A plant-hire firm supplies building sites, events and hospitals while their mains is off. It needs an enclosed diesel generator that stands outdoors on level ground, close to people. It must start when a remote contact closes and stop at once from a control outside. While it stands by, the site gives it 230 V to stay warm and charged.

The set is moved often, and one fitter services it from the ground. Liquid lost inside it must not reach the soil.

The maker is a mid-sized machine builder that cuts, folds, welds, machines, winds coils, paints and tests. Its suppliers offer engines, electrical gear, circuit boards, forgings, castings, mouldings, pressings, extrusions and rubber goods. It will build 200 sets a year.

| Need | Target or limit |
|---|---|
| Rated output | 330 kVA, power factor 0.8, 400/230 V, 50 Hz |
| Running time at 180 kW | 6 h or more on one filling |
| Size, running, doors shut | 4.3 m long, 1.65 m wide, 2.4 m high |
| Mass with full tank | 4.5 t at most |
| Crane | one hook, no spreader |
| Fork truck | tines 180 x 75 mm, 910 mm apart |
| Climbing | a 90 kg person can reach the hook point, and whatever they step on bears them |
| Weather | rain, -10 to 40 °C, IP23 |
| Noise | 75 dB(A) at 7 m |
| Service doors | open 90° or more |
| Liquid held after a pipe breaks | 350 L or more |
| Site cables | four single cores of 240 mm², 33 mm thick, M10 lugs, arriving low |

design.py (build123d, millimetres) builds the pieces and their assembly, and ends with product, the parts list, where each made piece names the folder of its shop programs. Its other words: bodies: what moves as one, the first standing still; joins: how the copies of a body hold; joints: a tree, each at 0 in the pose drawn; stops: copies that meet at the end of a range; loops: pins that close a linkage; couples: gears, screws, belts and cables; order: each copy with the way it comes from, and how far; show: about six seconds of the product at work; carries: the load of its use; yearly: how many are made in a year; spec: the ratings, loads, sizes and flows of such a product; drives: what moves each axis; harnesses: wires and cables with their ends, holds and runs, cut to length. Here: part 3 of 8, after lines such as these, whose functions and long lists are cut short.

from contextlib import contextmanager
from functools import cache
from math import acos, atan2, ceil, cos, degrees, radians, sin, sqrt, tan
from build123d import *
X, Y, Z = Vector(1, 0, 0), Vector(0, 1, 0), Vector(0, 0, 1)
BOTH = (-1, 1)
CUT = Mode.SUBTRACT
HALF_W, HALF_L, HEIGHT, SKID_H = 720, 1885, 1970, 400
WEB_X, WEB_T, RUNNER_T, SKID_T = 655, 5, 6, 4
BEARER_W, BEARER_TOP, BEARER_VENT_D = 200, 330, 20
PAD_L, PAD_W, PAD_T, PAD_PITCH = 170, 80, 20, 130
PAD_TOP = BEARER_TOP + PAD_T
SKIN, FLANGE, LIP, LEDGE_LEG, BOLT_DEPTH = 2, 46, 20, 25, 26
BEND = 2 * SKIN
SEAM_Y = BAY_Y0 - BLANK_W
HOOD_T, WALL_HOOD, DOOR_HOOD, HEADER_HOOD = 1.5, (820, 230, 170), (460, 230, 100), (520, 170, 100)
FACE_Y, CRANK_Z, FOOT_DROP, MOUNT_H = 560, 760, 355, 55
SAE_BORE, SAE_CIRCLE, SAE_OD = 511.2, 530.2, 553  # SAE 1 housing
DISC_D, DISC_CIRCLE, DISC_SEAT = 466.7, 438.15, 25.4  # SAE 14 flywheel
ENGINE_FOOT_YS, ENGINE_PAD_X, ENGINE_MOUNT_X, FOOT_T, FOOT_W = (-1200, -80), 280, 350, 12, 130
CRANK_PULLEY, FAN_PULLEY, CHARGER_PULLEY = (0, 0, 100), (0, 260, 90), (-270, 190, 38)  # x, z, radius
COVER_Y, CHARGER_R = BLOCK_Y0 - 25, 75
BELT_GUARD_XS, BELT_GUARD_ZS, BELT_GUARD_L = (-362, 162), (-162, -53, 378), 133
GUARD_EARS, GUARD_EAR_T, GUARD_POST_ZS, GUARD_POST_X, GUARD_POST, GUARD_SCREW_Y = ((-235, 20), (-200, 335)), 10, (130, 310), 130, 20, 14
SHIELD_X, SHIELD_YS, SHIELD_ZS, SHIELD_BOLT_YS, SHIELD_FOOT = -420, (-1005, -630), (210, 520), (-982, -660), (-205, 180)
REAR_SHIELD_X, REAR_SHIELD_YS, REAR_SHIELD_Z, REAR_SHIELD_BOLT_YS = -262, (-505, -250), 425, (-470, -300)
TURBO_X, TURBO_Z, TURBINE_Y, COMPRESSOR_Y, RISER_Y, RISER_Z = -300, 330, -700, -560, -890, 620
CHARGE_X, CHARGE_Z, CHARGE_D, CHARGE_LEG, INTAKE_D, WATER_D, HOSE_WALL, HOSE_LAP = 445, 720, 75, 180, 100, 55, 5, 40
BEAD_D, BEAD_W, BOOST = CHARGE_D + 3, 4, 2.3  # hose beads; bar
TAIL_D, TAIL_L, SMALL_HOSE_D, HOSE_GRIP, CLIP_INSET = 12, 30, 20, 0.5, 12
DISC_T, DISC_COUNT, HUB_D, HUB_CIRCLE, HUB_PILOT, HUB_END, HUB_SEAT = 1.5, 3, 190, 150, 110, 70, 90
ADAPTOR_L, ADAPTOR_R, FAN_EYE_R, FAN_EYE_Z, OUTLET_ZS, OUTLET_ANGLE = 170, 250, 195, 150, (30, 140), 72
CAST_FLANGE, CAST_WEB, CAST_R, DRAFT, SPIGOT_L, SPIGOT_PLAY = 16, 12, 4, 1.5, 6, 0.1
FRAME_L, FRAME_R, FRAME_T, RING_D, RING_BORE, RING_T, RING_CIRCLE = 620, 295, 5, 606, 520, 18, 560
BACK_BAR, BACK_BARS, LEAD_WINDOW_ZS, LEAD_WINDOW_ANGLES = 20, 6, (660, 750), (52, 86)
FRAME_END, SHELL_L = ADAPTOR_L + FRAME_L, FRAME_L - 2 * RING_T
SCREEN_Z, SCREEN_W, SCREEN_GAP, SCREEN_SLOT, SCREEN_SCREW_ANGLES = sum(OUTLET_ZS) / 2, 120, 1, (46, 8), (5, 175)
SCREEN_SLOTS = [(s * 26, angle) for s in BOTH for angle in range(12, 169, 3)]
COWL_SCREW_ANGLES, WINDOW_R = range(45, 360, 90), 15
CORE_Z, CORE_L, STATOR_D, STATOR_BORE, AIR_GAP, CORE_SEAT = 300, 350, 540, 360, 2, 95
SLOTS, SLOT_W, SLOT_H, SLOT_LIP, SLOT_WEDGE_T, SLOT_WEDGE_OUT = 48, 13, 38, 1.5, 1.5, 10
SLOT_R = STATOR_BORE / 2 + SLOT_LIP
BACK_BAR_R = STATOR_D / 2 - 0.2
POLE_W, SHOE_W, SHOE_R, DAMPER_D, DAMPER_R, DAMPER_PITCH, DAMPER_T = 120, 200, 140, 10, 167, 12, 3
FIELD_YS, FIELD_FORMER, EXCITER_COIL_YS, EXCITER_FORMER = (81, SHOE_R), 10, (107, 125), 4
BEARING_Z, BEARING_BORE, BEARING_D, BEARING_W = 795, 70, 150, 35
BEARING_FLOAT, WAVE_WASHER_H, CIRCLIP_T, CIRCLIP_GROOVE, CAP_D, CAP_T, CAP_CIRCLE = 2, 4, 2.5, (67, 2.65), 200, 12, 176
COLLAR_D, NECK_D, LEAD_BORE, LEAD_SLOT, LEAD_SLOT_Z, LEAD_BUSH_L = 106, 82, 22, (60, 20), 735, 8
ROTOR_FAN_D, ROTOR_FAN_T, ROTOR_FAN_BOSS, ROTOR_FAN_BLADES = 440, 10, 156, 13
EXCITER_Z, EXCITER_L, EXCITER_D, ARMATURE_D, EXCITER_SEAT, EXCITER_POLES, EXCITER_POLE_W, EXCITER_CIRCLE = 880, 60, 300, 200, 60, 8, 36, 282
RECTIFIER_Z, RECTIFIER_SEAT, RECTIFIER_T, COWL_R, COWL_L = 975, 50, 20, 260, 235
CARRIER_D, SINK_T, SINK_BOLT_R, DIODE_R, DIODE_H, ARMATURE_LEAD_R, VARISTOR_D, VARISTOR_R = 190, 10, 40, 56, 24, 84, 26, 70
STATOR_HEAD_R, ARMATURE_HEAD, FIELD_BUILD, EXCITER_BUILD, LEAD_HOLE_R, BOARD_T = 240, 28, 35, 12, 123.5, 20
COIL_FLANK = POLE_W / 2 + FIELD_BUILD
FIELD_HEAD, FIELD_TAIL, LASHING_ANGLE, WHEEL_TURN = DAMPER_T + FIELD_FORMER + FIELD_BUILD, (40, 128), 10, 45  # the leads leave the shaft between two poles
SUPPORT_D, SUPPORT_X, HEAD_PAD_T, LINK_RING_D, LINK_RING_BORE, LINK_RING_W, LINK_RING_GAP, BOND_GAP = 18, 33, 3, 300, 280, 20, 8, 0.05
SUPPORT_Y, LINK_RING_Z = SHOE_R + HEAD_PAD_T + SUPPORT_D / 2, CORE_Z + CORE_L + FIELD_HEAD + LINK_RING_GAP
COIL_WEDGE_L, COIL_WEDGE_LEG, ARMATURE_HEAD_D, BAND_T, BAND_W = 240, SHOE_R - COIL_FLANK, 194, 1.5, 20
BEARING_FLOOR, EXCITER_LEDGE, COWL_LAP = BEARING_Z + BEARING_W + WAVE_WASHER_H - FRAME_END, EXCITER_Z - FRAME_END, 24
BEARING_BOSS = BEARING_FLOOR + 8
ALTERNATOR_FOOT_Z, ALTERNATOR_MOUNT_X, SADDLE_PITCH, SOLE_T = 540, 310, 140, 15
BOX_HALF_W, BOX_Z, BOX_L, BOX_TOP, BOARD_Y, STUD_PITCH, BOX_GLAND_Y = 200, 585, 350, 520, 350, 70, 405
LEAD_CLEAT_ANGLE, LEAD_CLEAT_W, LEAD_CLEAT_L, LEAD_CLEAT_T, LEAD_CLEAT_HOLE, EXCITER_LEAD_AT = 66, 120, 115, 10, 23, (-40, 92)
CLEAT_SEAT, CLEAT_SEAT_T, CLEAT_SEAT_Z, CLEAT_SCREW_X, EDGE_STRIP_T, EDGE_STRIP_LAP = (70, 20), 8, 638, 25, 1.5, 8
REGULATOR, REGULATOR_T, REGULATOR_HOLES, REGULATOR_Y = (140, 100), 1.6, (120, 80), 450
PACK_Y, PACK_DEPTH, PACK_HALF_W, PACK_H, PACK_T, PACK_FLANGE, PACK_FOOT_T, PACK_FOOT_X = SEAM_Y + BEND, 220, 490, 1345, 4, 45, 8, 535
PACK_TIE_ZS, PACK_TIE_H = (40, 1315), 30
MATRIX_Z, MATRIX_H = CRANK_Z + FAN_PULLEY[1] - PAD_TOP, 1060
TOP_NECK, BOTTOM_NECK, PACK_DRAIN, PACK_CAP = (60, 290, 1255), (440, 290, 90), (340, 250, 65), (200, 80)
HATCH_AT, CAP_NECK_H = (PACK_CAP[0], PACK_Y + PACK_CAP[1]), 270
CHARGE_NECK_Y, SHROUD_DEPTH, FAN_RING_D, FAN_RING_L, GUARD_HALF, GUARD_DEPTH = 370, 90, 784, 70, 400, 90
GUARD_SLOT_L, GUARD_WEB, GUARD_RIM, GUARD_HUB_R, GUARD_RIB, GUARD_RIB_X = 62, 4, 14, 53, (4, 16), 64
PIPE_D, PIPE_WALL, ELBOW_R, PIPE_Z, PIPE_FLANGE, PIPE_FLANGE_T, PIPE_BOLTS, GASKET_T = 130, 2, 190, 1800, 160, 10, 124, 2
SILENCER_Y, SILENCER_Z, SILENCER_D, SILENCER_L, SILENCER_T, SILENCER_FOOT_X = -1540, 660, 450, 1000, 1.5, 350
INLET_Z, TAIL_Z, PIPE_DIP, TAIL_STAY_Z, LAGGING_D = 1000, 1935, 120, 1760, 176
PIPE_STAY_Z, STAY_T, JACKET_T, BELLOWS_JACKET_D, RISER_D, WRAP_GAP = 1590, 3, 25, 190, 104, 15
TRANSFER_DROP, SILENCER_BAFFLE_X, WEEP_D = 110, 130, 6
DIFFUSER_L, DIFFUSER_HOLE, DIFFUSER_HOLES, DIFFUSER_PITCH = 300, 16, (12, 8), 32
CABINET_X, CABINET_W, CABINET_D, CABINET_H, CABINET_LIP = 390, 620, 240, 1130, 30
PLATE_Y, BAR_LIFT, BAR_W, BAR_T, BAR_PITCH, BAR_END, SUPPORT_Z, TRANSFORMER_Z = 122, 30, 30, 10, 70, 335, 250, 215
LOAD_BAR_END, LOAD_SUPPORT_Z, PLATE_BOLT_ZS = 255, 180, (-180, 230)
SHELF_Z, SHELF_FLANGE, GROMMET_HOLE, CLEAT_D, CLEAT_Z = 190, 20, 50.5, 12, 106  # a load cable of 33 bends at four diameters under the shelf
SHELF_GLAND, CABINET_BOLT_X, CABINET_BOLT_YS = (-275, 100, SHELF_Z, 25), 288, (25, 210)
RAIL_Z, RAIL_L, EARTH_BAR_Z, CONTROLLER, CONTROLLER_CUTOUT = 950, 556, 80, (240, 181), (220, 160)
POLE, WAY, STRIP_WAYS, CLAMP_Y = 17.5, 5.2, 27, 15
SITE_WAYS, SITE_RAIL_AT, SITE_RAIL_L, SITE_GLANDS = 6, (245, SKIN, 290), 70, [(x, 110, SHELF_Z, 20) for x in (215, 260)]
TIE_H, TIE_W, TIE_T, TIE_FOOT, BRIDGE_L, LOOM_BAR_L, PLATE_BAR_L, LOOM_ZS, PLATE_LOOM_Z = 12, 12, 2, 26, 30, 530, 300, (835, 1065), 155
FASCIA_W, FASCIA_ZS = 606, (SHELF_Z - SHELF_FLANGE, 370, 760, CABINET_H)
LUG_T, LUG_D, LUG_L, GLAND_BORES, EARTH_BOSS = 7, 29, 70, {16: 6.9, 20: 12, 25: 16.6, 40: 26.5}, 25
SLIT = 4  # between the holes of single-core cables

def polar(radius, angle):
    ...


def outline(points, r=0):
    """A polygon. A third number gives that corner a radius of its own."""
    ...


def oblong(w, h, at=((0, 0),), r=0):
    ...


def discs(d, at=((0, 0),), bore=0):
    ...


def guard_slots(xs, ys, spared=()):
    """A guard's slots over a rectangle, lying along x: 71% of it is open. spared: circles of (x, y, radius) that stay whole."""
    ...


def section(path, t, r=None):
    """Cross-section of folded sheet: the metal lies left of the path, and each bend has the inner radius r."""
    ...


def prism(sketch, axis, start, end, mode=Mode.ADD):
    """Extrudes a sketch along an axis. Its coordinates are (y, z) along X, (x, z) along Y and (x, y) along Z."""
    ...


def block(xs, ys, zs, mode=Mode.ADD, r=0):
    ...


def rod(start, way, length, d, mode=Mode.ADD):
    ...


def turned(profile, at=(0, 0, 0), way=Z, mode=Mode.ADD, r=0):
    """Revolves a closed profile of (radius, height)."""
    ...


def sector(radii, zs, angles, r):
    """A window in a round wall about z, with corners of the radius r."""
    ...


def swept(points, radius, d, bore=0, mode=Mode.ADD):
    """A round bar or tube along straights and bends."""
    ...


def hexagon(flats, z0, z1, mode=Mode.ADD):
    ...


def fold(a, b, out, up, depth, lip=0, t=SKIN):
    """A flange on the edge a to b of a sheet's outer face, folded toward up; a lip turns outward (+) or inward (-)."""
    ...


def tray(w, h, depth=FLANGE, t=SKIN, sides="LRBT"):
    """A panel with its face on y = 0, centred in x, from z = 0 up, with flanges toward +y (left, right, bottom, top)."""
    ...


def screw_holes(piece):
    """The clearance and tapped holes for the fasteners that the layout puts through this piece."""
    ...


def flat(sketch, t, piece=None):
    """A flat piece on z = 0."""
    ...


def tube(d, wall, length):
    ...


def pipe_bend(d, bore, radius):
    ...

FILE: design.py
def make_drive_disc():
    return flat(discs(DISC_D - SPIGOT_PLAY, bore=HUB_PILOT), DISC_T, "Drive disc")  # SAE 14 disc


def make_disc_clamp_ring():
    return flat(discs(HUB_D, bore=HUB_PILOT + 0.2), 6, "Disc clamp ring")


def bladed_disc(profile):
    with BuildPart() as part:
        turned(profile)
        with BuildSketch(Plane.XY.offset(ROTOR_FAN_T - 1)), PolarLocations(170, ROTOR_FAN_BLADES):
            SlotOverall(88, 7)
        extrude(amount=66, taper=DRAFT)
        fillet(part.edges(Select.LAST).group_by(Axis.Z)[0], 3)
    return part.part


def make_rotor_fan():
    """Radial fan: draws air through the machine and throws it out of the adaptor's windows."""
    bore, boss, rim, t = (COLLAR_D + SPIGOT_PLAY) / 2, ROTOR_FAN_BOSS / 2, ROTOR_FAN_D / 2, ROTOR_FAN_T
    with BuildPart() as part:
        add(bladed_disc([(bore, 0), (boss, 0), (boss + 1, 1), (rim, 1), (rim, t - 1), (boss + 1, t - 1), (boss, t), (bore, t)]))
        screw_holes("Rotor fan")
    return part.part


def damper_places():
    return [polar(DAMPER_R, 90 * pole + DAMPER_PITCH * (k - 1.5)) for pole in range(4) for k in range(4)]


def support_places(y=SUPPORT_Y):
    return [at for a in BOTH for b in BOTH for at in ((a * SUPPORT_X, b * y), (a * y, b * SUPPORT_X))]


def pole_wheel(bore):
    with BuildSketch() as sketch:
        with PolarLocations(0, 2, angular_range=180):
            Rectangle(2 * SHOE_R, POLE_W)
        with PolarLocations(SHOE_R, 4):
            Rectangle(50, SHOE_W, align=(Align.MIN, Align.CENTER))
        Circle(STATOR_BORE / 2 - AIR_GAP, mode=Mode.INTERSECT)
        Circle(bore / 2, mode=CUT)
        with Locations(*damper_places()):
            Circle(DAMPER_D / 2 + 0.05, mode=CUT)
        with Locations(*support_places()):
            Circle(SUPPORT_D / 2 + BOND_GAP, mode=CUT)
    return sketch.sketch


def make_rotor_core(bore=CORE_SEAT):
    return flat(pole_wheel(bore), CORE_L)


def make_damper_plate():
    return flat(pole_wheel(110), DAMPER_T)


def make_damper_bar():
    return flat(discs(DAMPER_D), CORE_L + 4 * DAMPER_T)


def coil_former(w, t, ys):
    """Rounds off the end of a pole, so that the wire can be wound over it."""
    with BuildPart() as part:
        block((-w / 2, w / 2), ys, (0, t))
        fillet(part.edges().filter_by(Axis.Y).group_by(Axis.Z)[-1], t / 2)
    return part.part


def make_field_former():
    return coil_former(POLE_W, FIELD_FORMER, FIELD_YS)


def make_field_coil():
    """Wound on its pole in two steps; y is the pole's axis."""
    length, (root, tip) = CORE_L + 2 * (DAMPER_T + FIELD_FORMER), FIELD_YS
    with BuildPart() as part:
        for build, y in ((19, root), (FIELD_BUILD, COIL_FLANK + 2)):
            prism(oblong(POLE_W + 2 * build, length + 2 * build, r=build + FIELD_FORMER / 2), Y, y, tip)
        prism(oblong(POLE_W, length, r=FIELD_FORMER / 2), Y, root, tip, CUT)
    return part.part


def make_head_pad():
    """Insulates a coil's head from its two support bars, and spreads their load over all layers."""
    return flat(oblong(POLE_W, FIELD_HEAD - DAMPER_T), HEAD_PAD_T)


def make_support_bar():
    """Through a pole's shoe and out over both heads of its coil. At 120% speed a head pulls 4 kN on each of two: 200 MPa."""
    return flat(discs(SUPPORT_D), CORE_L + 2 * FIELD_HEAD + LINK_RING_GAP + LINK_RING_W)


def make_link_ring():
    """Bonded between the support bars' rear ends. The pole links and the field's leads bear on its bore, and are taped to it."""
    return flat(discs(LINK_RING_D, bore=LINK_RING_BORE) - discs(SUPPORT_D, support_places(SUPPORT_Y - BOND_GAP)), LINK_RING_W)


COIL_WEDGE_OUTLINE = [(COIL_FLANK + x, COIL_FLANK + y) for x, y in ((3, 0), (COIL_WEDGE_LEG, 0), (COIL_WEDGE_LEG, 6), (6, COIL_WEDGE_LEG), (0, COIL_WEDGE_LEG), (0, 3))]
COIL_WEDGE_HOLLOW = [(COIL_FLANK + x, COIL_FLANK + y) for x, y in ((6, 6), (36, 6), (6, 36))]


def make_coil_wedge():
    """Between two field coils and under the tips of their poles: keeps the coils' sides from bulging at speed, and lets the air through."""
    with BuildPart() as part:
        prism(outline(COIL_WEDGE_OUTLINE), Z, 0, COIL_WEDGE_L)
        prism(outline(COIL_WEDGE_HOLLOW), Z, 0, COIL_WEDGE_L, CUT)
    return part.part


def slots(count, radius, w, h):
    with BuildSketch() as sketch, PolarLocations(radius, count):
        Rectangle(h, w, align=(Align.MIN, Align.CENTER))
    return sketch.sketch


def make_stator_core():
    with BuildPart() as part:
        with BuildSketch():
            add(discs(STATOR_D, bore=STATOR_BORE))
            add(slots(BACK_BARS, BACK_BAR_R, BACK_BAR + 0.2, BACK_BAR), rotation=90, mode=CUT)
            add(slots(SLOTS, SLOT_R, SLOT_W, SLOT_WEDGE_T + SLOT_H), mode=CUT)
            add(slots(SLOTS, STATOR_BORE / 2 - 1, 4, SLOT_LIP + 2), mode=CUT)
        extrude(amount=CORE_L)
    return part.part


def make_stator_winding():
    """Three phases in star, two-thirds pitch, four paths, twelve conductors a slot, in liners of aramid paper."""
    inner = SLOT_R + SLOT_WEDGE_T
    with BuildPart() as part:
        for z in (-95, CORE_L + 15):
            turned([(inner + 1, z), (inner + 45, z), (STATOR_HEAD_R, z + 12), (STATOR_HEAD_R, z + 68), (inner + 45, z + 80), (inner + 1, z + 80)])
        prism(slots(SLOTS, inner, SLOT_W, SLOT_H), Z, -15, CORE_L + 15)
    return part.part


def make_slot_wedge():
    """Driven in under the lips of the teeth, it shuts the winding in its slot."""
    return flat(oblong(SLOT_WEDGE_T, SLOT_W - 0.2), CORE_L + 2 * SLOT_WEDGE_OUT)


def make_stator_bar():
    """Welded along the core's back and between the rings; the cooling air passes between the bars."""
    return flat(oblong(BACK_BAR, BACK_BAR), SHELL_L)


def make_stator_shell():
    """The frame's skin, with the leads' way into the terminal box. It goes over the bars sprung open, and is drawn tight on them before its seam is welded."""
    with BuildPart() as part:
        add(tube(2 * FRAME_R, FRAME_T, SHELL_L))
        add(sector((FRAME_R - 10, FRAME_R + 5), [z - ADAPTOR_L - RING_T for z in LEAD_WINDOW_ZS], LEAD_WINDOW_ANGLES, WINDOW_R), mode=CUT)
    return part.part


def make_edge_strip():
    """A rubber channel round the edge of the leads' window."""

    def window(wider, proud):
        (z0, z1), (a0, a1), turn = LEAD_WINDOW_ZS, LEAD_WINDOW_ANGLES, degrees(wider / FRAME_R)
        return sector((FRAME_R - FRAME_T - proud, FRAME_R + proud), (z0 - wider, z1 + wider), (a0 - turn, a1 + turn), WINDOW_R + wider)

    with BuildPart() as part:
        add(window(EDGE_STRIP_LAP, EDGE_STRIP_T))
        add(window(-EDGE_STRIP_T, FRAME_T), mode=CUT)
        add(Pos(0, 0, ADAPTOR_L + RING_T) * make_stator_shell(), mode=CUT)
    return part.part


def make_cleat_seat():
    return flat(oblong(*CLEAT_SEAT), CLEAT_SEAT_T, "Cleat seat")


def make_lead_cleat():
    """Reaches over the window, and holds each lead clear of the steel and of the others."""
    return flat(oblong(LEAD_CLEAT_W, LEAD_CLEAT_L, [(0, (LEAD_CLEAT_L - CLEAT_SEAT[1]) / 2)]), LEAD_CLEAT_T, "Lead cleat")


def make_stator_ring():
    """Welded on with stock; its face, register and holes are then machined on the frame, true to the core's bore."""
    return flat(discs(RING_D, bore=RING_BORE), RING_T, "Stator ring")


def make_stator_saddle():
    with BuildPart() as part:
        with BuildSketch():
            Polygon((-280, SOLE_T - FOOT_DROP), (280, SOLE_T - FOOT_DROP), (260, -165), (-260, -165), align=None)
            Circle(FRAME_R, mode=CUT)
        extrude(amount=FOOT_T / 2, both=True)
    return part.part


def make_stator_sole():
    return flat(oblong(2 * ALTERNATOR_MOUNT_X + 90, SADDLE_PITCH + 50, r=15), SOLE_T, "Stator sole")


def make_stator_lug():
    with BuildPart() as part:
        prism(outline([(0, -55), (70, -30), (70, 30), (0, 55)]), X, -FOOT_T / 2, FOOT_T / 2)
        prism(discs(35, [(35, 0)]), X, -FOOT_T, FOOT_T, CUT)
    return part.part


def spigot(bore, z, way):
    """From the shoulder at z to the end of its lead-in."""
    r = (bore - SPIGOT_PLAY) / 2
    return [(r, z), (r, z + way * (SPIGOT_L - 1)), (r - 1, z + way * SPIGOT_L)]


ADAPTOR_OUTSIDE = [
    *spigot(SAE_BORE, 0, -1)[::-1],  # SAE 1 adaptor
    *((SAE_OD / 2, 0), (SAE_OD / 2, CAST_FLANGE), (ADAPTOR_R, CAST_FLANGE, 3)),
    *((ADAPTOR_R, ADAPTOR_L - CAST_FLANGE, 6), (RING_D / 2, ADAPTOR_L - CAST_FLANGE), (RING_D / 2, ADAPTOR_L)),
    *spigot(RING_BORE, ADAPTOR_L, 1),
]
ADAPTOR_INSIDE = [(245, ADAPTOR_L + SPIGOT_L), (244, FAN_EYE_Z + 10, CAST_R), (FAN_EYE_R + 1, FAN_EYE_Z + 8, 6), (FAN_EYE_R, FAN_EYE_Z), (237, FAN_EYE_Z, 6), (241.5, -SPIGOT_L)]


def adaptor_windows(radii):
    window = sector(radii, OUTLET_ZS, (45 - OUTLET_ANGLE / 2, 45 + OUTLET_ANGLE / 2), WINDOW_R)
    return [Rot(0, 0, 90 * k) * window for k in range(4)]


def make_adaptor():
    """Joins the SAE 1 housing to the stator. Its inner lip is the fan's inlet; four windows let the air out and give way to the disc bolts."""
    with BuildPart() as part:
        turned(ADAPTOR_OUTSIDE + ADAPTOR_INSIDE)
        add(adaptor_windows((ADAPTOR_R - 20, ADAPTOR_R + 5)), mode=CUT)
        screw_holes("Adaptor")
    return part.part


def make_adaptor_screen():
    with BuildPart() as part:
        with Locations(Pos(0, 0, SCREEN_Z - SCREEN_W / 2) * Rot(0, 0, SCREEN_GAP)):
            Cylinder(ADAPTOR_R + HOOD_T, SCREEN_W, 180 - 2 * SCREEN_GAP, align=None)
        rod((0, 0, 0), Z, ADAPTOR_L, 2 * ADAPTOR_R, CUT)
        screw_holes("Adaptor screen")
        with Locations(*[Rot(0, 0, angle) * Pos(ADAPTOR_R, 0, SCREEN_Z + z) for z, angle in SCREEN_SLOTS]):
            Box(10, *SCREEN_SLOT[::-1], mode=CUT)
    return part.part


BRACKET_BORE = [(BEARING_D / 2 + 1, -SPIGOT_L), (BEARING_D / 2 + 0.01, 3 - SPIGOT_L), (BEARING_D / 2 + 0.01, BEARING_FLOOR), (50, BEARING_FLOOR), (50, BEARING_BOSS)]  # 6314, H7
BRACKET_RIM = [
    *spigot(RING_BORE, 0, -1)[::-1],
    *((RING_D / 2, 0), (RING_D / 2, CAST_FLANGE), (COWL_R - 0.15, CAST_FLANGE)),
    *((COWL_R - 0.15, CAST_FLANGE + COWL_LAP - 4), (COWL_R - 2, CAST_FLANGE + COWL_LAP)),
]
EXCITER_RECESS = [((EXCITER_D + SPIGOT_PLAY) / 2 + out, EXCITER_LEDGE + up) for out, up in ((0, 0), (0, 4), (1, 5))]
WEB_ZS = ((CAST_FLANGE - CAST_WEB) / 2, (CAST_FLANGE + CAST_WEB) / 2)


def spoked_bracket(bore, rim, recess):
    """The cast form between the three machined places: bearing boss, exciter ring with four lugs, and eight ribbed spokes."""
    (front, back), ledge, crest = WEB_ZS, recess[0][1], recess[-1][1]
    under = [(102, bore[0][1]), (103, front, CAST_R), (247, front, CAST_R), (248, rim[0][1])]
    over = [(248, rim[-1][1]), (247, back, CAST_R), (160, back, CAST_R), (157.5, crest), *recess[::-1], (146.5, ledge), (144, back, CAST_R), (103, back, CAST_R), (101, bore[-1][1])]
    with BuildSketch() as windows:
        add(discs(480, bore=336))
        add(slots(8, 0, 34, COWL_R), rotation=22.5, mode=CUT)
        fillet(windows.vertices(), 14)
        with PolarLocations(LEAD_HOLE_R, 4, 67.5):
            Circle(15)
    with BuildPart() as rib:
        flank = [(11, back - 1), (11, back), (5.5, back, CAST_R), (3.5, EXCITER_LEDGE)]
        prism(outline([*flank, *((-y, *rest) for y, *rest in flank[::-1])]), X, 152, 252)
        prism(outline([(150, 0), (254, 0), (254, 30), (150, 72)]), Y, -10, 10, Mode.INTERSECT)
    with BuildPart() as part:
        turned([*under, *rim, *over, *bore[::-1]])
        with PolarLocations(0, 8, 22.5):
            add(rib.part)
        for k in range(4):
            tip = 14 - (ledge - back) * tan(radians(DRAFT))
            turned([(0, back - 1), (19, back - 1), (19, back), (14, back, 3), (tip, ledge), (0, ledge)], polar(EXCITER_CIRCLE / 2, 22.5 + 90 * k))
        extrude(Pos(0, 0, back) * windows.sketch, amount=-CAST_WEB, taper=2 * DRAFT, mode=CUT)
    return part.part


def make_end_bracket():
    """Carries the bearing, the exciter field and the cowl; z from the stator's end face."""
    with BuildPart() as part:
        add(spoked_bracket(BRACKET_BORE, BRACKET_RIM, EXCITER_RECESS))
        screw_holes("End bracket")
    return part.part


CAP_NOSE = BEARING_Z - BEARING_FLOAT - FRAME_END + SPIGOT_L
CAP_OUTSIDE = [((BEARING_D - SPIGOT_PLAY) / 2 - 1, CAP_NOSE), ((BEARING_D - SPIGOT_PLAY) / 2, CAP_NOSE - 1), ((BEARING_D - SPIGOT_PLAY) / 2, 0), (CAP_D / 2, 0)]
CAP_BORE = 136


def make_bearing_cap():
    """Its nose stands clear of the bearing: the crankshaft locates the rotor, and the outer ring floats both ways on the wave washer."""
    with BuildPart() as part:
        turned([(CAP_BORE / 2, -CAP_T), (CAP_BORE / 2, CAP_NOSE), *CAP_OUTSIDE, (CAP_D / 2, -CAP_T)])
        screw_holes("Bearing cap")
    return part.part


def make_wave_washer():
    return flat(discs(BEARING_D - 1, bore=133), WAVE_WASHER_H)  # at its fitted height


def make_circlip():
    with BuildSketch() as ring:
        Circle(CIRCLIP_GROOVE[0] / 2 + 6)
        add(discs(10, [(s * 7, 37) for s in BOTH]))
        add(discs(3, [(s * 7, 37.5) for s in BOTH]), mode=CUT)
        add(oblong(3, 20, [(0, 37)]), mode=CUT)
        Circle(CIRCLIP_GROOVE[0] / 2, mode=CUT)
    return flat(ring.sketch, CIRCLIP_T)


def make_bearing_inner_ring():
    return flat(discs(95.6, bore=BEARING_BORE), BEARING_W)


def make_bearing_outer_ring():
    return flat(discs(BEARING_D, bore=96.2), BEARING_W)


def make_exciter_field_core():
    with BuildPart() as part:
        with BuildSketch():
            add(discs(EXCITER_D, bore=260))
            add(slots(EXCITER_POLES, 95, EXCITER_POLE_W, 40))
            add(slots(EXCITER_POLES, 92, 56, 15))
            Circle(ARMATURE_D / 2 + 1, mode=CUT)
        extrude(amount=EXCITER_L)
        screw_holes("Exciter field core")
    return part.part


def make_exciter_former():
    return coil_former(EXCITER_POLE_W, EXCITER_FORMER, EXCITER_COIL_YS)


def make_exciter_coil():
    length, build = EXCITER_L + 2 * EXCITER_FORMER, EXCITER_BUILD
    with BuildPart() as part:
        prism(oblong(EXCITER_POLE_W + 2 * build, length + 2 * build, r=build + EXCITER_FORMER / 2), Y, *EXCITER_COIL_YS)
        prism(oblong(EXCITER_POLE_W, length, r=EXCITER_FORMER / 2), Y, *EXCITER_COIL_YS, CUT)
    return part.part


ARMATURE_SLOTS = (24, 76, 9, 20)


def make_armature_core(bore=EXCITER_SEAT):
    with BuildPart() as part:
        with BuildSketch():
            add(discs(ARMATURE_D, bore=bore))
            add(slots(*ARMATURE_SLOTS), mode=CUT)
            add(slots(ARMATURE_SLOTS[0], 90, 3, 12), mode=CUT)
        extrude(amount=EXCITER_L)
    return part.part

def make_armature_winding():
    with BuildPart() as part:
        for z in (-ARMATURE_HEAD, EXCITER_L + 6):
            prism(discs(ARMATURE_HEAD_D, bore=140), Z, z, z + ARMATURE_HEAD - 6)
        prism(slots(*ARMATURE_SLOTS), Z, -6, EXCITER_L + 6)
    return part.part


def make_armature_band():
    """Resin-rich glass tape, wound taut over a head of the winding against the centrifugal force."""
    return tube(ARMATURE_HEAD_D + 2 * BAND_T, BAND_T, BAND_W)


def make_rectifier_carrier():
    return flat(discs(CARRIER_D, bore=RECTIFIER_SEAT), RECTIFIER_T, "Rectifier carrier")


def make_rectifier_plate():
    """One pole of the rotating bridge, and the heat sink of its three diodes."""
    with BuildPart() as part:
        prism(discs(150, bore=60), Z, 0, SINK_T)
        block((-100, 100), (-100, 6), (0, SINK_T), CUT)
        screw_holes("Rectifier plate")
    return part.part


def make_diode():
    with BuildPart() as part:
        turned([(0, -8), (3, -8), (3, 0), (7, 0), (7, 12), (2, 12), (2, DIODE_H), (0, DIODE_H)])
        hexagon(17, 0, 4)
    return part.part


def make_varistor():
    return flat(discs(VARISTOR_D), 6)


def make_cowl_shell():
    with BuildPart() as part:
        prism(discs(2 * (COWL_R + HOOD_T), bore=2 * COWL_R), Z, 0, COWL_L)
        screw_holes("Cowl shell")
    return part.part


def make_cowl_end():
    with BuildPart() as part:
        with BuildSketch():
            Circle(COWL_R + HOOD_T)
            add(slots(72, 175, 9, 70), mode=CUT)
            add(slots(44, 105, 9, 60), mode=CUT)
        extrude(amount=HOOD_T)
    return part.part


BOX_FOOT = sqrt(FRAME_R**2 - (BOX_HALF_W - SKIN) ** 2)
STUD_ZS = [STUD_PITCH * (k - 1.5) for k in range(4)]


def terminal_box_side(piece, glands=()):
    with BuildPart() as part:
        prism(section(((BOX_HALF_W, BOX_FOOT), (BOX_HALF_W, BOX_TOP), (BOX_HALF_W - 28, BOX_TOP)), SKIN), Z, -BOX_L / 2, BOX_L / 2)
        for y, z, d in glands:
            rod((BOX_HALF_W, y, z), -X, SKIN, d + 0.3, CUT)
        if glands:  # a slit makes the four holes one opening, so that no steel closes round a single phase
            prism(oblong(SLIT, 3 * STUD_PITCH, [(BOX_GLAND_Y, 0)]), X, BOX_HALF_W - SKIN, BOX_HALF_W, CUT)
        screw_holes(piece)
    return part.part


BOX_GLANDS = [(BOX_GLAND_Y, z, 40) for z in STUD_ZS]


def make_box_gland_side():
    return terminal_box_side("Box gland side", BOX_GLANDS)


def make_box_regulator_side():
    return terminal_box_side("Box regulator side")


def make_box_end():
    half = BOX_HALF_W - SKIN
    with BuildPart() as part:
        with BuildSketch() as sketch:
            Polygon((-half, BOX_FOOT + 5), (half, BOX_FOOT + 5), (half, BOX_TOP - SKIN), (-half, BOX_TOP - SKIN), align=None)
            fillet(sketch.vertices().group_by(Axis.Y)[-1], SKIN)
            Circle(FRAME_R, mode=CUT)
        extrude(amount=SKIN / 2, both=True)
    return part.part


def make_box_lid():
    with BuildPart() as part:
        tray(2 * BOX_HALF_W + 10, BOX_L + 10, 16)
        screw_holes("Box lid")
    return part.part


def make_board_bracket():
    with BuildPart() as part:
        prism(section(((-40, 0), (0, 0), (0, 36)), 3), X, -45, 45)
        screw_holes("Board bracket")
    return part.part


def make_terminal_board():
    return flat(oblong(90, BOX_L - 16), BOARD_T, "Terminal board")


def make_regulator_board():
    with BuildSketch() as sketch:
        Rectangle(*REGULATOR)
        add([discs(2.7, [(-41.75, 28)]), discs(3.6, [(35.45, -23.1)])], mode=CUT)  # under the fuse holder and the transistor
    return flat(sketch.sketch, REGULATOR_T, "Regulator board")


# ---------------------------------------------------------------- cooling
def make_radiator_upright():
    with BuildPart() as part:
        half = PACK_DEPTH / 2
        prism(section(((PACK_FLANGE, half), (0, half), (0, -half), (PACK_FLANGE, -half)), PACK_T), Z, PACK_FOOT_T, PACK_H)
        screw_holes("Radiator upright")
    return part.part


def make_radiator_foot():
    return flat(oblong(2 * (PACK_FOOT_X - PACK_HALF_W), PACK_DEPTH), PACK_FOOT_T, "Radiator foot")


def make_radiator_tie():
    with BuildPart() as part:
        tray(2 * PACK_HALF_W, PACK_DEPTH, PACK_TIE_H)
        rod((PACK_CAP[0], 0, PACK_DEPTH - PACK_CAP[1]), Y, SKIN, 80, CUT)
        screw_holes("Radiator tie")
    return part.part


def make_radiator():
    """Tube-and-fin core between a top and a bottom tank, with necks and drain; the pressure cap stands on a tall neck, just under the roof's hatch."""
    z0, z1 = MATRIX_Z - MATRIX_H / 2, MATRIX_Z + MATRIX_H / 2
    with BuildPart() as part:
        block((-PACK_HALF_W, PACK_HALF_W), (10, 110), (z0, z1))
        for zs in ((PACK_TIE_ZS[0], z0), (z1, PACK_TIE_ZS[1] - 5)):
            prism(oblong(112, zs[1] - zs[0], [(60, sum(zs) / 2)], 6), X, -PACK_HALF_W + 2, PACK_HALF_W - 2)
        for neck in (TOP_NECK, BOTTOM_NECK):
            rod(neck, -Y, neck[1] - 110, WATER_D)
            rod(neck, -Y, neck[1] - 60, WATER_D - 6, CUT)
        rod(PACK_DRAIN, -Y, PACK_DRAIN[1] - 110, TAIL_D)
        rod(PACK_DRAIN, -Y, PACK_DRAIN[1] - 60, 9, CUT)
        turned([(0, -5), (24, -5), (24, CAP_NECK_H), (34, CAP_NECK_H), (34, CAP_NECK_H + 15), (0, CAP_NECK_H + 19)], (*PACK_CAP, PACK_TIE_ZS[1]))
        screw_holes("Radiator")
        prism(oblong(10, MATRIX_H - 20, [(20 * (k - 22.5), MATRIX_Z) for k in range(46)]), Y, 10, 110, CUT)  # air ways
    return part.part


def make_charge_cooler():
    with BuildPart() as part:
        block((-400, 400), (135, 195), (MATRIX_Z - 500, MATRIX_Z + 500))
        for s in BOTH:
            prism(oblong(90, 84, [(s * CHARGE_X, 165)], 10), Z, MATRIX_Z - 515, MATRIX_Z + 515)
            neck = (s * CHARGE_X, CHARGE_NECK_Y, CRANK_Z + CHARGE_Z - PAD_TOP)
            rod(neck, -Y, CHARGE_NECK_Y - 200, CHARGE_D)
            rod(neck, -Y, BEAD_W, BEAD_D)
            rod(neck, -Y, CHARGE_NECK_Y - 165, CHARGE_D - 6, CUT)
        screw_holes("Charge cooler")
        prism(oblong(780, 11, [(0, MATRIX_Z + 22 * (k - 21.5)) for k in range(44)]), Y, 135, 195, CUT)  # air ways
    return part.part


def make_fan_shroud():
    half = PACK_HALF_W + 5
    with BuildPart() as part:
        tray(2 * half, MATRIX_H, SHROUD_DEPTH - BEND)
        for s in BOTH:
            fold((s * half, 0, BEND), (s * half, 0, MATRIX_H - BEND), X * s, Y, SHROUD_DEPTH - SKIN, 38)
        for z in (0, MATRIX_H - SKIN):  # these reach over the charge cooler to the radiator's tanks
            block((BEND - PACK_HALF_W, PACK_HALF_W - BEND), (BEND, SHROUD_DEPTH + PACK_DEPTH - 118), (z, z + SKIN))
        prism(discs(FAN_RING_D + 0.2, [(0, MATRIX_H / 2)]), Y, 0, SKIN, CUT)
        prism(discs(CHARGE_D + 5, [(s * CHARGE_X, MATRIX_H / 2 + CHARGE_Z - FAN_PULLEY[1]) for s in BOTH]), Y, 0, SKIN, CUT)
        screw_holes("Fan shroud")
    return part.part


def make_fan_ring():
    return tube(FAN_RING_D, SKIN, FAN_RING_L)


def make_fan_guard():
    """One of two halves that close round the fan's hub, about the fan's axis. Air comes in through the face and all round the rim."""
    edge, field, rim = GUARD_HALF - BEND, GUARD_HALF - GUARD_RIM, (GUARD_RIM, GUARD_DEPTH - GUARD_RIM)
    with BuildPart() as part:
        block((1, edge), (0, SKIN), (-edge, edge))
        rod((0, 0, 0), Y, SKIN, 2 * GUARD_HUB_R, CUT)
        fold((GUARD_HALF, 0, -edge), (GUARD_HALF, 0, edge), X, Y, GUARD_DEPTH - SKIN, 30)
        for s in BOTH:
            fold((1, 0, s * GUARD_HALF), (edge, 0, s * GUARD_HALF), Z * s, Y, GUARD_DEPTH - 1)
        screw_holes("Fan guard")
        prism(guard_slots(rim, (-field, field)), X, GUARD_HALF - SKIN, GUARD_HALF, CUT)
        prism(Rot(0, 0, 90) * guard_slots(rim, (-field, -2 * GUARD_WEB)), Z, -GUARD_HALF, GUARD_HALF, CUT)
        for xs in ((2 * GUARD_WEB, GUARD_RIB_X - GUARD_WEB), (GUARD_RIB_X + GUARD_WEB, field)):
            prism(guard_slots(xs, (-field, field), [(0, 0, GUARD_HUB_R + GUARD_WEB)]), Y, 0, SKIN, CUT)
    return part.part


def make_guard_rib():
    """On edge behind the face of a fan guard, so that a hand can't push it in."""
    return flat(oblong(*GUARD_RIB), 2 * (GUARD_HALF - BEND))


def belt_cover(piece, x, sides):
    """One side of the guard round belt and pulleys, on the engine's timing cover. The fan draws through it. y runs forward, and x to the engine's left."""
    (_, foot, top), edge, rim = BELT_GUARD_ZS, 1 if x > 0 else -1, (GUARD_RIM, BELT_GUARD_L - 2 * GUARD_WEB)
    zs, overhang = (foot + GUARD_RIM, top - GUARD_RIM), (BELT_GUARD_XS[1] + GUARD_RIM, x - GUARD_RIM)
    with BuildPart() as half:
        tray(abs(x - edge), top - foot, BELT_GUARD_L, sides=sides)
    with BuildPart() as part:
        add(Pos((x + edge) / 2, 0, foot) * half.part)
        prism(oblong(110, 2 * (FAN_PULLEY[1] + 55), r=20), Y, 0, SKIN, CUT)
        if x > 0:
            with BuildSketch(Plane.XZ), Locations((0, CHARGER_PULLEY[1])):
                SlotCenterToCenter(-2 * CHARGER_PULLEY[0], 2 * CHARGER_R + 6)
            extrude(amount=-SKIN, mode=CUT)
            block((0, BELT_GUARD_XS[1]), (0, BELT_GUARD_L), (foot, foot + BEND + 1), CUT)
            spared = [(-a, z, GUARD_RIM) for a, z in GUARD_EARS] + [(a, CHARGER_PULLEY[1], CHARGER_R + GUARD_RIM) for a in (overhang[0], -CHARGER_PULLEY[0])]
            prism(guard_slots(overhang, zs, spared), Y, 0, SKIN, CUT)
            prism(Rot(0, 0, 90) * guard_slots(rim, (-overhang[1], -overhang[0])), Z, foot, foot + SKIN, CUT)
            side = guard_slots(rim, zs)
        else:
            prism(oblong(2 * GUARD_POST_X + GUARD_POST + 2, GUARD_POST + 2, [(0, z) for z in GUARD_POST_ZS]), Y, 0, SKIN, CUT)
            side = guard_slots(rim, (-foot, zs[1]), [(GUARD_SCREW_Y, z, GUARD_RIM) for z in GUARD_POST_ZS])  # shut beside the damper
        prism(side, X, x, x - edge * SKIN, CUT)
        prism(Rot(0, 0, 90) * guard_slots(rim, sorted((-2 * GUARD_WEB * edge, GUARD_RIM * edge - x))), Z, top - SKIN, top, CUT)
        screw_holes(piece)
    return part.part


def make_belt_guard():
    return belt_cover("Belt guard", -BELT_GUARD_XS[0], "RBT")


def make_belt_guard_side():
    return belt_cover("Belt guard side", -BELT_GUARD_XS[1], "LT")


def make_belt_guard_pan():
    """Closes the guard under the damper; y is up."""
    half, h = BELT_GUARD_XS[1], BELT_GUARD_ZS[1] - BELT_GUARD_ZS[0] - 2
    with BuildPart() as part:
        tray(2 * half, BELT_GUARD_L, h)
        block((BEND - half, half - BEND), (35, h), (BELT_GUARD_L - SKIN, BELT_GUARD_L), CUT)
        screw_holes("Belt guard pan")
    return part.part


def make_heat_shield():
    """Keeps hands from the manifold and the turbine; about the engine's SAE face."""
    (x, z), (low, high) = SHIELD_FOOT, SHIELD_ZS
    with BuildPart() as part:
        prism(section(((x + 15, high), (SHIELD_X, high), (SHIELD_X, low), (x - HOOD_T, low), (x - HOOD_T, z - 16)), HOOD_T), Y, *SHIELD_YS)
        prism(oblong(300, 130, [(x - 10, RISER_Y)], 40), Z, high - 5, high, CUT)
        screw_holes("Heat shield")
        prism(oblong(8, 120, [(sum(SHIELD_YS) / 2 + 20 * k, (low + high) / 2 + s * 68) for k in range(-9, 10) for s in BOTH]), X, SHIELD_X, SHIELD_X + HOOD_T, CUT)
    return part.part


def make_manifold_shield():
    """Round the manifold behind the turbo, with an air gap: keeps its heat from the intake hose."""
    x, high = SHIELD_FOOT[0] + 15, SHIELD_ZS[1]
    with BuildPart() as part:
        prism(section(((x, high), (REAR_SHIELD_X, high), (REAR_SHIELD_X, REAR_SHIELD_Z), (x, REAR_SHIELD_Z)), HOOD_T), Y, *REAR_SHIELD_YS)
        screw_holes("Manifold shield")
    return part.part


BULKHEAD_Z = PAD_TOP + PACK_TIE_ZS[1]


def make_bulkhead_wing():
    """Closes the gap between radiator and wall; x from the machine's middle."""
    steps = [(PACK_HALF_W, BEARER_TOP), (WEB_X - 2, BEARER_TOP), (WEB_X - 2, SKID_H + 6), (HALF_W - 8, SKID_H + 6), (HALF_W - 8, BULKHEAD_Z + 20)]
    return flat(outline([*steps, (PACK_HALF_W + 50, BULKHEAD_Z + 20), (PACK_HALF_W + 50, BULKHEAD_Z), (PACK_HALF_W, BULKHEAD_Z)]), SKIN, "Bulkhead wing")


def make_bulkhead_top():
    top = HEIGHT - 2 * SKIN - BULKHEAD_Z
    half = [(PACK_HALF_W + 49, 1), (PACK_HALF_W + 49, 21), (HALF_W - 8, 21), (HALF_W - 8, top - 46), (HALF_W - 54, top)]
    with BuildPart() as part:
        with BuildSketch():
            Polygon(*half, *[(-x, z) for x, z in half[::-1]], align=None)
            with Locations((TURBO_X, PIPE_Z - BULKHEAD_Z + 100)):
                SlotCenterToCenter(200, LAGGING_D + 6, rotation=90, mode=CUT)
        extrude(amount=SKIN)
        screw_holes("Bulkhead top")
    return part.part


def make_bulkhead_foot():
    h = PAD_T + PACK_TIE_ZS[0]
    return flat(oblong(2 * PACK_HALF_W - 2, h, [(0, h / 2)]), SKIN, "Bulkhead foot")


def make_bulkhead_closer():
    """Shuts the notch over the exhaust pipe."""
    with BuildPart() as part:
        with BuildSketch():
            Rectangle(LAGGING_D + 70, HEIGHT - 2 * SKIN - PIPE_Z, align=(Align.CENTER, Align.MIN))
            Circle(LAGGING_D / 2 + 3, mode=CUT)
        extrude(amount=SKIN)
        screw_holes("Bulkhead closer")
    return part.part


CHARGE_PIPE_Y = PACK_Y + CHARGE_NECK_Y + 30
CHARGE_PIPE_L = FACE_Y + COMPRESSOR_Y - CHARGE_LEG + HOSE_LAP - CHARGE_PIPE_Y


def make_charge_pipe():
    return tube(CHARGE_D, PIPE_WALL, CHARGE_PIPE_L)


def make_hose_bead():
    """Welded round each end of a charge pipe. The clamp sits behind it, so that the boost can't push the hose off."""
    return flat(discs(BEAD_D, bore=CHARGE_D), BEAD_W)


def make_charge_clamp():
    r = CHARGE_D / 2 + HOSE_WALL
    with BuildPart() as part:
        prism(discs(2 * r + 1.4), Z, -9.5, 9.5)
        block((r - 2, r + 11), (-13, 13), (-9.5, 9.5))
        rod((r + 6, -13, 0), Y, 50, 6)  # T-bolt
        Hole(r)
    return part.part


def make_charge_sleeve():
    return flat(discs(CHARGE_D + 2 * HOSE_WALL, bore=CHARGE_D - HOSE_GRIP), 30 + 2 * HOSE_LAP)


def make_charge_elbow():
    with BuildPart() as part:
        swept([(0, -CHARGE_LEG, 0), (0, 0, 0), (0, 0, -CHARGE_LEG)], 90, CHARGE_D + 2 * HOSE_WALL, CHARGE_D - HOSE_GRIP)
    return part.part


def hose(piece):
    """A hose along its route in the layout, from its first end."""
    route, radius, d, bore = ROUTES[piece]
    with BuildPart() as part:
        swept([point - route[0] for point in route], radius, d, bore - HOSE_GRIP)
    return part.part


def hose_clip(d):
    with BuildPart() as part:
        prism(discs(d + 1.4), Z, -4.5, 4.5)
        rod((d / 2 + 3.5, -7, 0), Y, 14, 8)
        Hole(d / 2)
    return part.part


# ---------------------------------------------------------------- exhaust
RISER_FOOT = CRANK_Z + RISER_Z + GASKET_T + PIPE_FLANGE_T
DOWN_PIPE_FOOT = INLET_Z + GASKET_T + PIPE_FLANGE_T
BELLOWS_L, JACKET_TOP = PIPE_Z - ELBOW_R - RISER_FOOT, SILENCER_Z + SILENCER_D / 2 + JACKET_T
RUN_L = FACE_Y + RISER_Y - SILENCER_Y - 2 * ELBOW_R - BELLOWS_L
SILENCER_BORE = SILENCER_D - 2 * SILENCER_T
DIFFUSER_TOP = SILENCER_Z - PIPE_DIP + DIFFUSER_L


def pipe_flange():
    with BuildSketch() as sketch:
        RectangleRounded(PIPE_FLANGE, PIPE_FLANGE, 16)
        Circle(PIPE_D / 2 - PIPE_WALL, mode=CUT)
        with GridLocations(PIPE_BOLTS, PIPE_BOLTS, 2, 2):
            Circle(5.5, mode=CUT)
    return sketch.sketch


def make_exhaust_flange():
    return flat(pipe_flange(), PIPE_FLANGE_T)


def make_exhaust_gasket():
    return flat(pipe_flange(), GASKET_T)


def make_exhaust_bellows():
    """One stands on the turbine's outlet and one lies in the run, so that each takes the pipe's growth along its own axis."""
    length, r = BELLOWS_L, PIPE_D / 2
    folds = [(r + rise, 50 + 14 * k + dz) for k in range(10) for rise, dz in ((0, 0), (10, 2), (10, 7), (0, 9))]
    with BuildPart() as part:
        turned([(r - PIPE_WALL, 0), (r, 0), *folds, (r, length), (r - PIPE_WALL, length)])
    return part.part


def make_exhaust_elbow():
    return pipe_bend(PIPE_D, PIPE_D - 2 * PIPE_WALL, ELBOW_R)


def make_exhaust_run():
    return tube(PIPE_D, PIPE_WALL, RUN_L)


def make_exhaust_lagging():
    """One of two half shells."""
    with BuildPart() as part:
        Cylinder(LAGGING_D / 2, RUN_L, 180, align=None)
        Hole((PIPE_D - HOSE_GRIP) / 2)
    return part.part


def make_elbow_wrap():
    return pipe_bend(LAGGING_D, PIPE_D, ELBOW_R)


def make_down_pipe_wrap():
    return flat(discs(LAGGING_D, bore=PIPE_D), PIPE_STAY_Z - DOWN_PIPE_FOOT - 2 * WRAP_GAP)


def make_tail_pipe_wrap():
    return flat(discs(LAGGING_D, bore=PIPE_D), TAIL_STAY_Z - JACKET_TOP - WRAP_GAP)


def make_riser_jacket():
    """Round the turbine's outlet and its flanges, from the heat shield up; z from the foot of the bellows."""
    foot, flange = CRANK_Z + SHIELD_ZS[1] + 2 - RISER_FOOT, CRANK_Z + RISER_Z - 21 - RISER_FOOT
    with BuildPart() as part:
        prism(discs(RISER_D + 2 * JACKET_T), Z, foot, flange)
        prism(oblong(PIPE_FLANGE + 40, PIPE_FLANGE + 40, r=36), Z, flange - 20, WRAP_GAP)
        prism(oblong(PIPE_FLANGE, PIPE_FLANGE, r=16), Z, flange, WRAP_GAP / 2, CUT)
        prism(discs(RISER_D), Z, foot, flange, CUT)
        prism(discs(PIPE_D), Z, 0, WRAP_GAP, CUT)
    return part.part


def make_bellows_jacket():
    cuff, folds, outside = PIPE_D / 2, PIPE_D / 2 + 11, BELLOWS_JACKET_D / 2
    with BuildPart() as part:
        turned([(cuff, WRAP_GAP), (outside, WRAP_GAP), (outside, BELLOWS_L), (cuff, BELLOWS_L), (cuff, 195), (folds, 195), (folds, 40), (cuff, 40)])
    return part.part


def make_silencer_jacket():
    """Open only for the two pipes, the saddles and the weep holes."""
    half = SILENCER_L / 2
    with BuildPart() as part:
        prism(discs(SILENCER_D + 2 * JACKET_T), X, -half - JACKET_T, half + JACKET_T)
        prism(discs(SILENCER_D), X, -half, half, CUT)
        prism(discs(PIPE_D + 4, [(s * TURBO_X, 0) for s in BOTH]), Z, 0, SILENCER_D, CUT)
        prism(discs(2 * WEEP_D, [(s * TURBO_X, 0) for s in (-1, 0, 1)]), Z, 0, -SILENCER_D, CUT)
        prism(oblong(3 * SKID_T, 350, [(s * (SILENCER_FOOT_X - 33), 0) for s in BOTH]), Z, 0, -SILENCER_D, CUT)
    return part.part


def make_down_pipe():
    return tube(PIPE_D, PIPE_WALL, PIPE_Z - ELBOW_R - DOWN_PIPE_FOOT)


def make_silencer_shell():
    with BuildPart() as part:
        prism(discs(SILENCER_D, bore=SILENCER_BORE), X, -SILENCER_L / 2, SILENCER_L / 2)
        prism(discs(PIPE_D + 0.2, [(s * TURBO_X, 0) for s in BOTH]), Z, 0, SILENCER_D, CUT)
        prism(discs(WEEP_D, [(s * TURBO_X, 0) for s in (-1, 0, 1)]), Z, 0, -SILENCER_D, CUT)  # each chamber drains its condensate
    return part.part


def make_silencer_end():
    return flat(discs(SILENCER_BORE), SKIN)


def make_silencer_baffle():
    with BuildPart() as part:
        prism(discs(SILENCER_BORE), Z, 0, SKIN)
        prism(discs(PIPE_D + 0.2, [(0, TRANSFER_DROP)]), Z, 0, SKIN, CUT)
    return part.part


def make_transfer_tube():
    return tube(PIPE_D, PIPE_WALL, 160)


def make_diffuser_tube():
    """The pierced end of the inlet and of the tail pipe; its holes have one and a half times the pipe's area."""
    around, rows = DIFFUSER_HOLES
    with BuildPart() as part:
        add(tube(PIPE_D, PIPE_WALL, DIFFUSER_L))
        with Locations(*[(0, 0, DIFFUSER_PITCH * (k + 1)) for k in range(rows)]), PolarLocations(PIPE_D / 2, around, 180 / around):
            Cylinder(DIFFUSER_HOLE / 2, 10, rotation=(0, 90, 0), mode=CUT)
    return part.part


def make_silencer_inlet():
    return tube(PIPE_D, PIPE_WALL, INLET_Z - PIPE_FLANGE_T - DIFFUSER_TOP)


def make_tail_pipe():
    return tube(PIPE_D, PIPE_WALL, TAIL_Z - DIFFUSER_TOP)


def make_silencer_saddle():
    with BuildPart() as part:
        prism(section(((-35, 190), (-35, 0), (35, 0)), SKID_T), Y, -170, 170)
        prism(discs(SILENCER_D, [(0, SILENCER_Z - PAD_TOP)]), X, -40, 0, CUT)
        screw_holes("Silencer saddle")
    return part.part


def pipe_stay(piece, leg):
    """Holds an upright pipe from the bulkhead, and flexes as the pipe grows."""
    reach = SEAM_Y + SKIN - SILENCER_Y
    with BuildPart() as part:
        prism(section(((45, 0), (reach, 0), (reach, leg)), STAY_T), X, -40, 40)
        prism(discs(PIPE_D), Z, 0, STAY_T, CUT)
        screw_holes(piece)
    return part.part


def make_tail_stay():
    return pipe_stay("Tail stay", 50)


def make_down_pipe_stay():
    return pipe_stay("Down pipe stay", BULKHEAD_Z + PACK_TIE_H + 2 - PIPE_STAY_Z)


FLAP_PIVOT, FLAP_SWING = (0, 85, 8), 80


def make_rain_cap_collar():
    stop = FLAP_PIVOT[1] + (18 * cos(radians(FLAP_SWING)) - 6) / sin(radians(FLAP_SWING))  # where the counterweight lands
    with BuildPart() as part:
        prism(discs(PIPE_D + 6), Z, -35, -5)
        block((-10, 10), (60, 93), (-35, -5))
        block((-10, 10), (77, 93), (-5, 16))
        block((-2.1, 2.1), (70, 93), (-10, 16), CUT)
        block((-2.1, 2.1), (stop, 93), (-35, 16), CUT)
        rod(Vector(FLAP_PIVOT) - X * 10, X, 20, 6)
        Hole(PIPE_D / 2)
    return part.part


def make_rain_cap_flap():
    with BuildPart() as part:
        prism(discs(PIPE_D + 10), Z, 0, 2)
        prism(outline([(0, 2), (120, 2), (120, 26), (95, 26), (70, 14), (0, 8)]), X, -2, 2)
        rod(Vector(FLAP_PIVOT) - X * 10, X, 20, 6.1, CUT)
    return part.part


# ---------------------------------------------------------------- electrics
BAR_XS = [BAR_PITCH * (k - 1.5) for k in range(4)]
CABLE_Y = PLATE_Y + BAR_LIFT + BAR_T + LUG_D / 2
CABINET_GLANDS = [(x, CABLE_Y, 40) for x in BAR_XS]
SIDE_GLANDS = {"cabinet earth": (50, EARTH_BAR_Z, 25), "cabinet engine": (24, LOOM_ZS[1], 25), "cabinet stop": (120, 1040, 16)}
EARTH_BAR, EARTH_STUD_XS = (260, 35, 40, 5), (-90, -30, 30, 90)
DEVICES = {  # width, height, depth, nose
    "Terminal strip": (STRIP_WAYS * WAY + 4, 50, 42, 0),
    "Site terminals": (SITE_WAYS * WAY + 4, 50, 42, 0),
    "Control relay": (27, 78, 30, 40),
    "Miniature breaker": (POLE, 85, 44, 24),
    "Mains breaker": (2 * POLE, 85, 44, 24),
    "Sensing breaker": (3 * POLE, 85, 44, 24),
    "Battery charger": (140, 110, 65, 0),
}


def make_cabinet_body():
    half, lip = CABINET_W / 2, CABINET_W / 2 - CABINET_LIP
    with BuildPart() as part:
        path = ((-lip, CABINET_D), (-half, CABINET_D), (-half, 0), (half, 0), (half, CABINET_D), (lip, CABINET_D))
        prism(section(path, SKIN), Z, 3, CABINET_H - SKIN)
        for y, z, d in SIDE_GLANDS.values():
            rod((half, y, z), -X, SKIN, d + 0.3, CUT)
        screw_holes("Cabinet body")
    return part.part


def make_cabinet_floor():
    return flat(oblong(CABINET_W, CABINET_D, [(0, CABINET_D / 2)], BEND), 3, "Cabinet floor")


def make_cabinet_top():
    """A slit makes the four holes one opening, so that no steel closes round a single phase."""
    with BuildPart() as part:
        prism(oblong(CABINET_W, CABINET_D, [(0, CABINET_D / 2)], BEND), Z, 0, SKIN)
        for x, y, d in CABINET_GLANDS:
            rod((x, y, 0), Z, SKIN, d + 0.3, CUT)
        prism(oblong(3 * BAR_PITCH, SLIT, [(0, CABLE_Y)]), Z, 0, SKIN, CUT)
    return part.part


def make_cable_shelf():
    """Shuts the live room from below. The load cables pass it in grommets, in holes slit like the top's, and bend under it toward the slot; y is down."""
    with BuildPart() as part:
        tray(CABINET_W - 2 * SKIN, CABINET_D - 2 * SKIN, SHELF_FLANGE)
        prism(discs(GROMMET_HOLE, [(x, CABLE_Y - SKIN) for x in BAR_XS]), Y, 0, SKIN, CUT)
        prism(oblong(3 * BAR_PITCH, SLIT, [(0, CABLE_Y - SKIN)]), Y, 0, SKIN, CUT)
        for x, y, _, d in (SHELF_GLAND, *SITE_GLANDS):
            rod((x, 0, y - SKIN), Y, SKIN, d + 0.3, CUT)
    return part.part


def make_cable_grommet():
    """Shut by a membrane until a load cable is pushed through."""
    r = GROMMET_HOLE / 2
    with BuildPart() as part:
        turned([(0, 1), (r - 7, 1), (r - 7, -7), (r - 2, -7), (r + 1.5, -SKIN), (r, -SKIN), (r, 0), (r + 4, 0), (r + 4, 3), (0, 3)])
    return part.part


def make_cleat_bar():
    """The load cables bend round it and are tied to it."""
    return flat(discs(CLEAT_D), FASCIA_W)


def make_breaker_plate():
    foot = SKIN - PLATE_Y
    with BuildPart() as part:
        prism(section(((-215, foot), (-180, foot), (-180, -SKIN), (180, -SKIN), (180, foot), (215, foot)), SKIN), Z, -LOAD_SUPPORT_Z - 20, SUPPORT_Z + 20)
        screw_holes("Breaker plate")
    return part.part
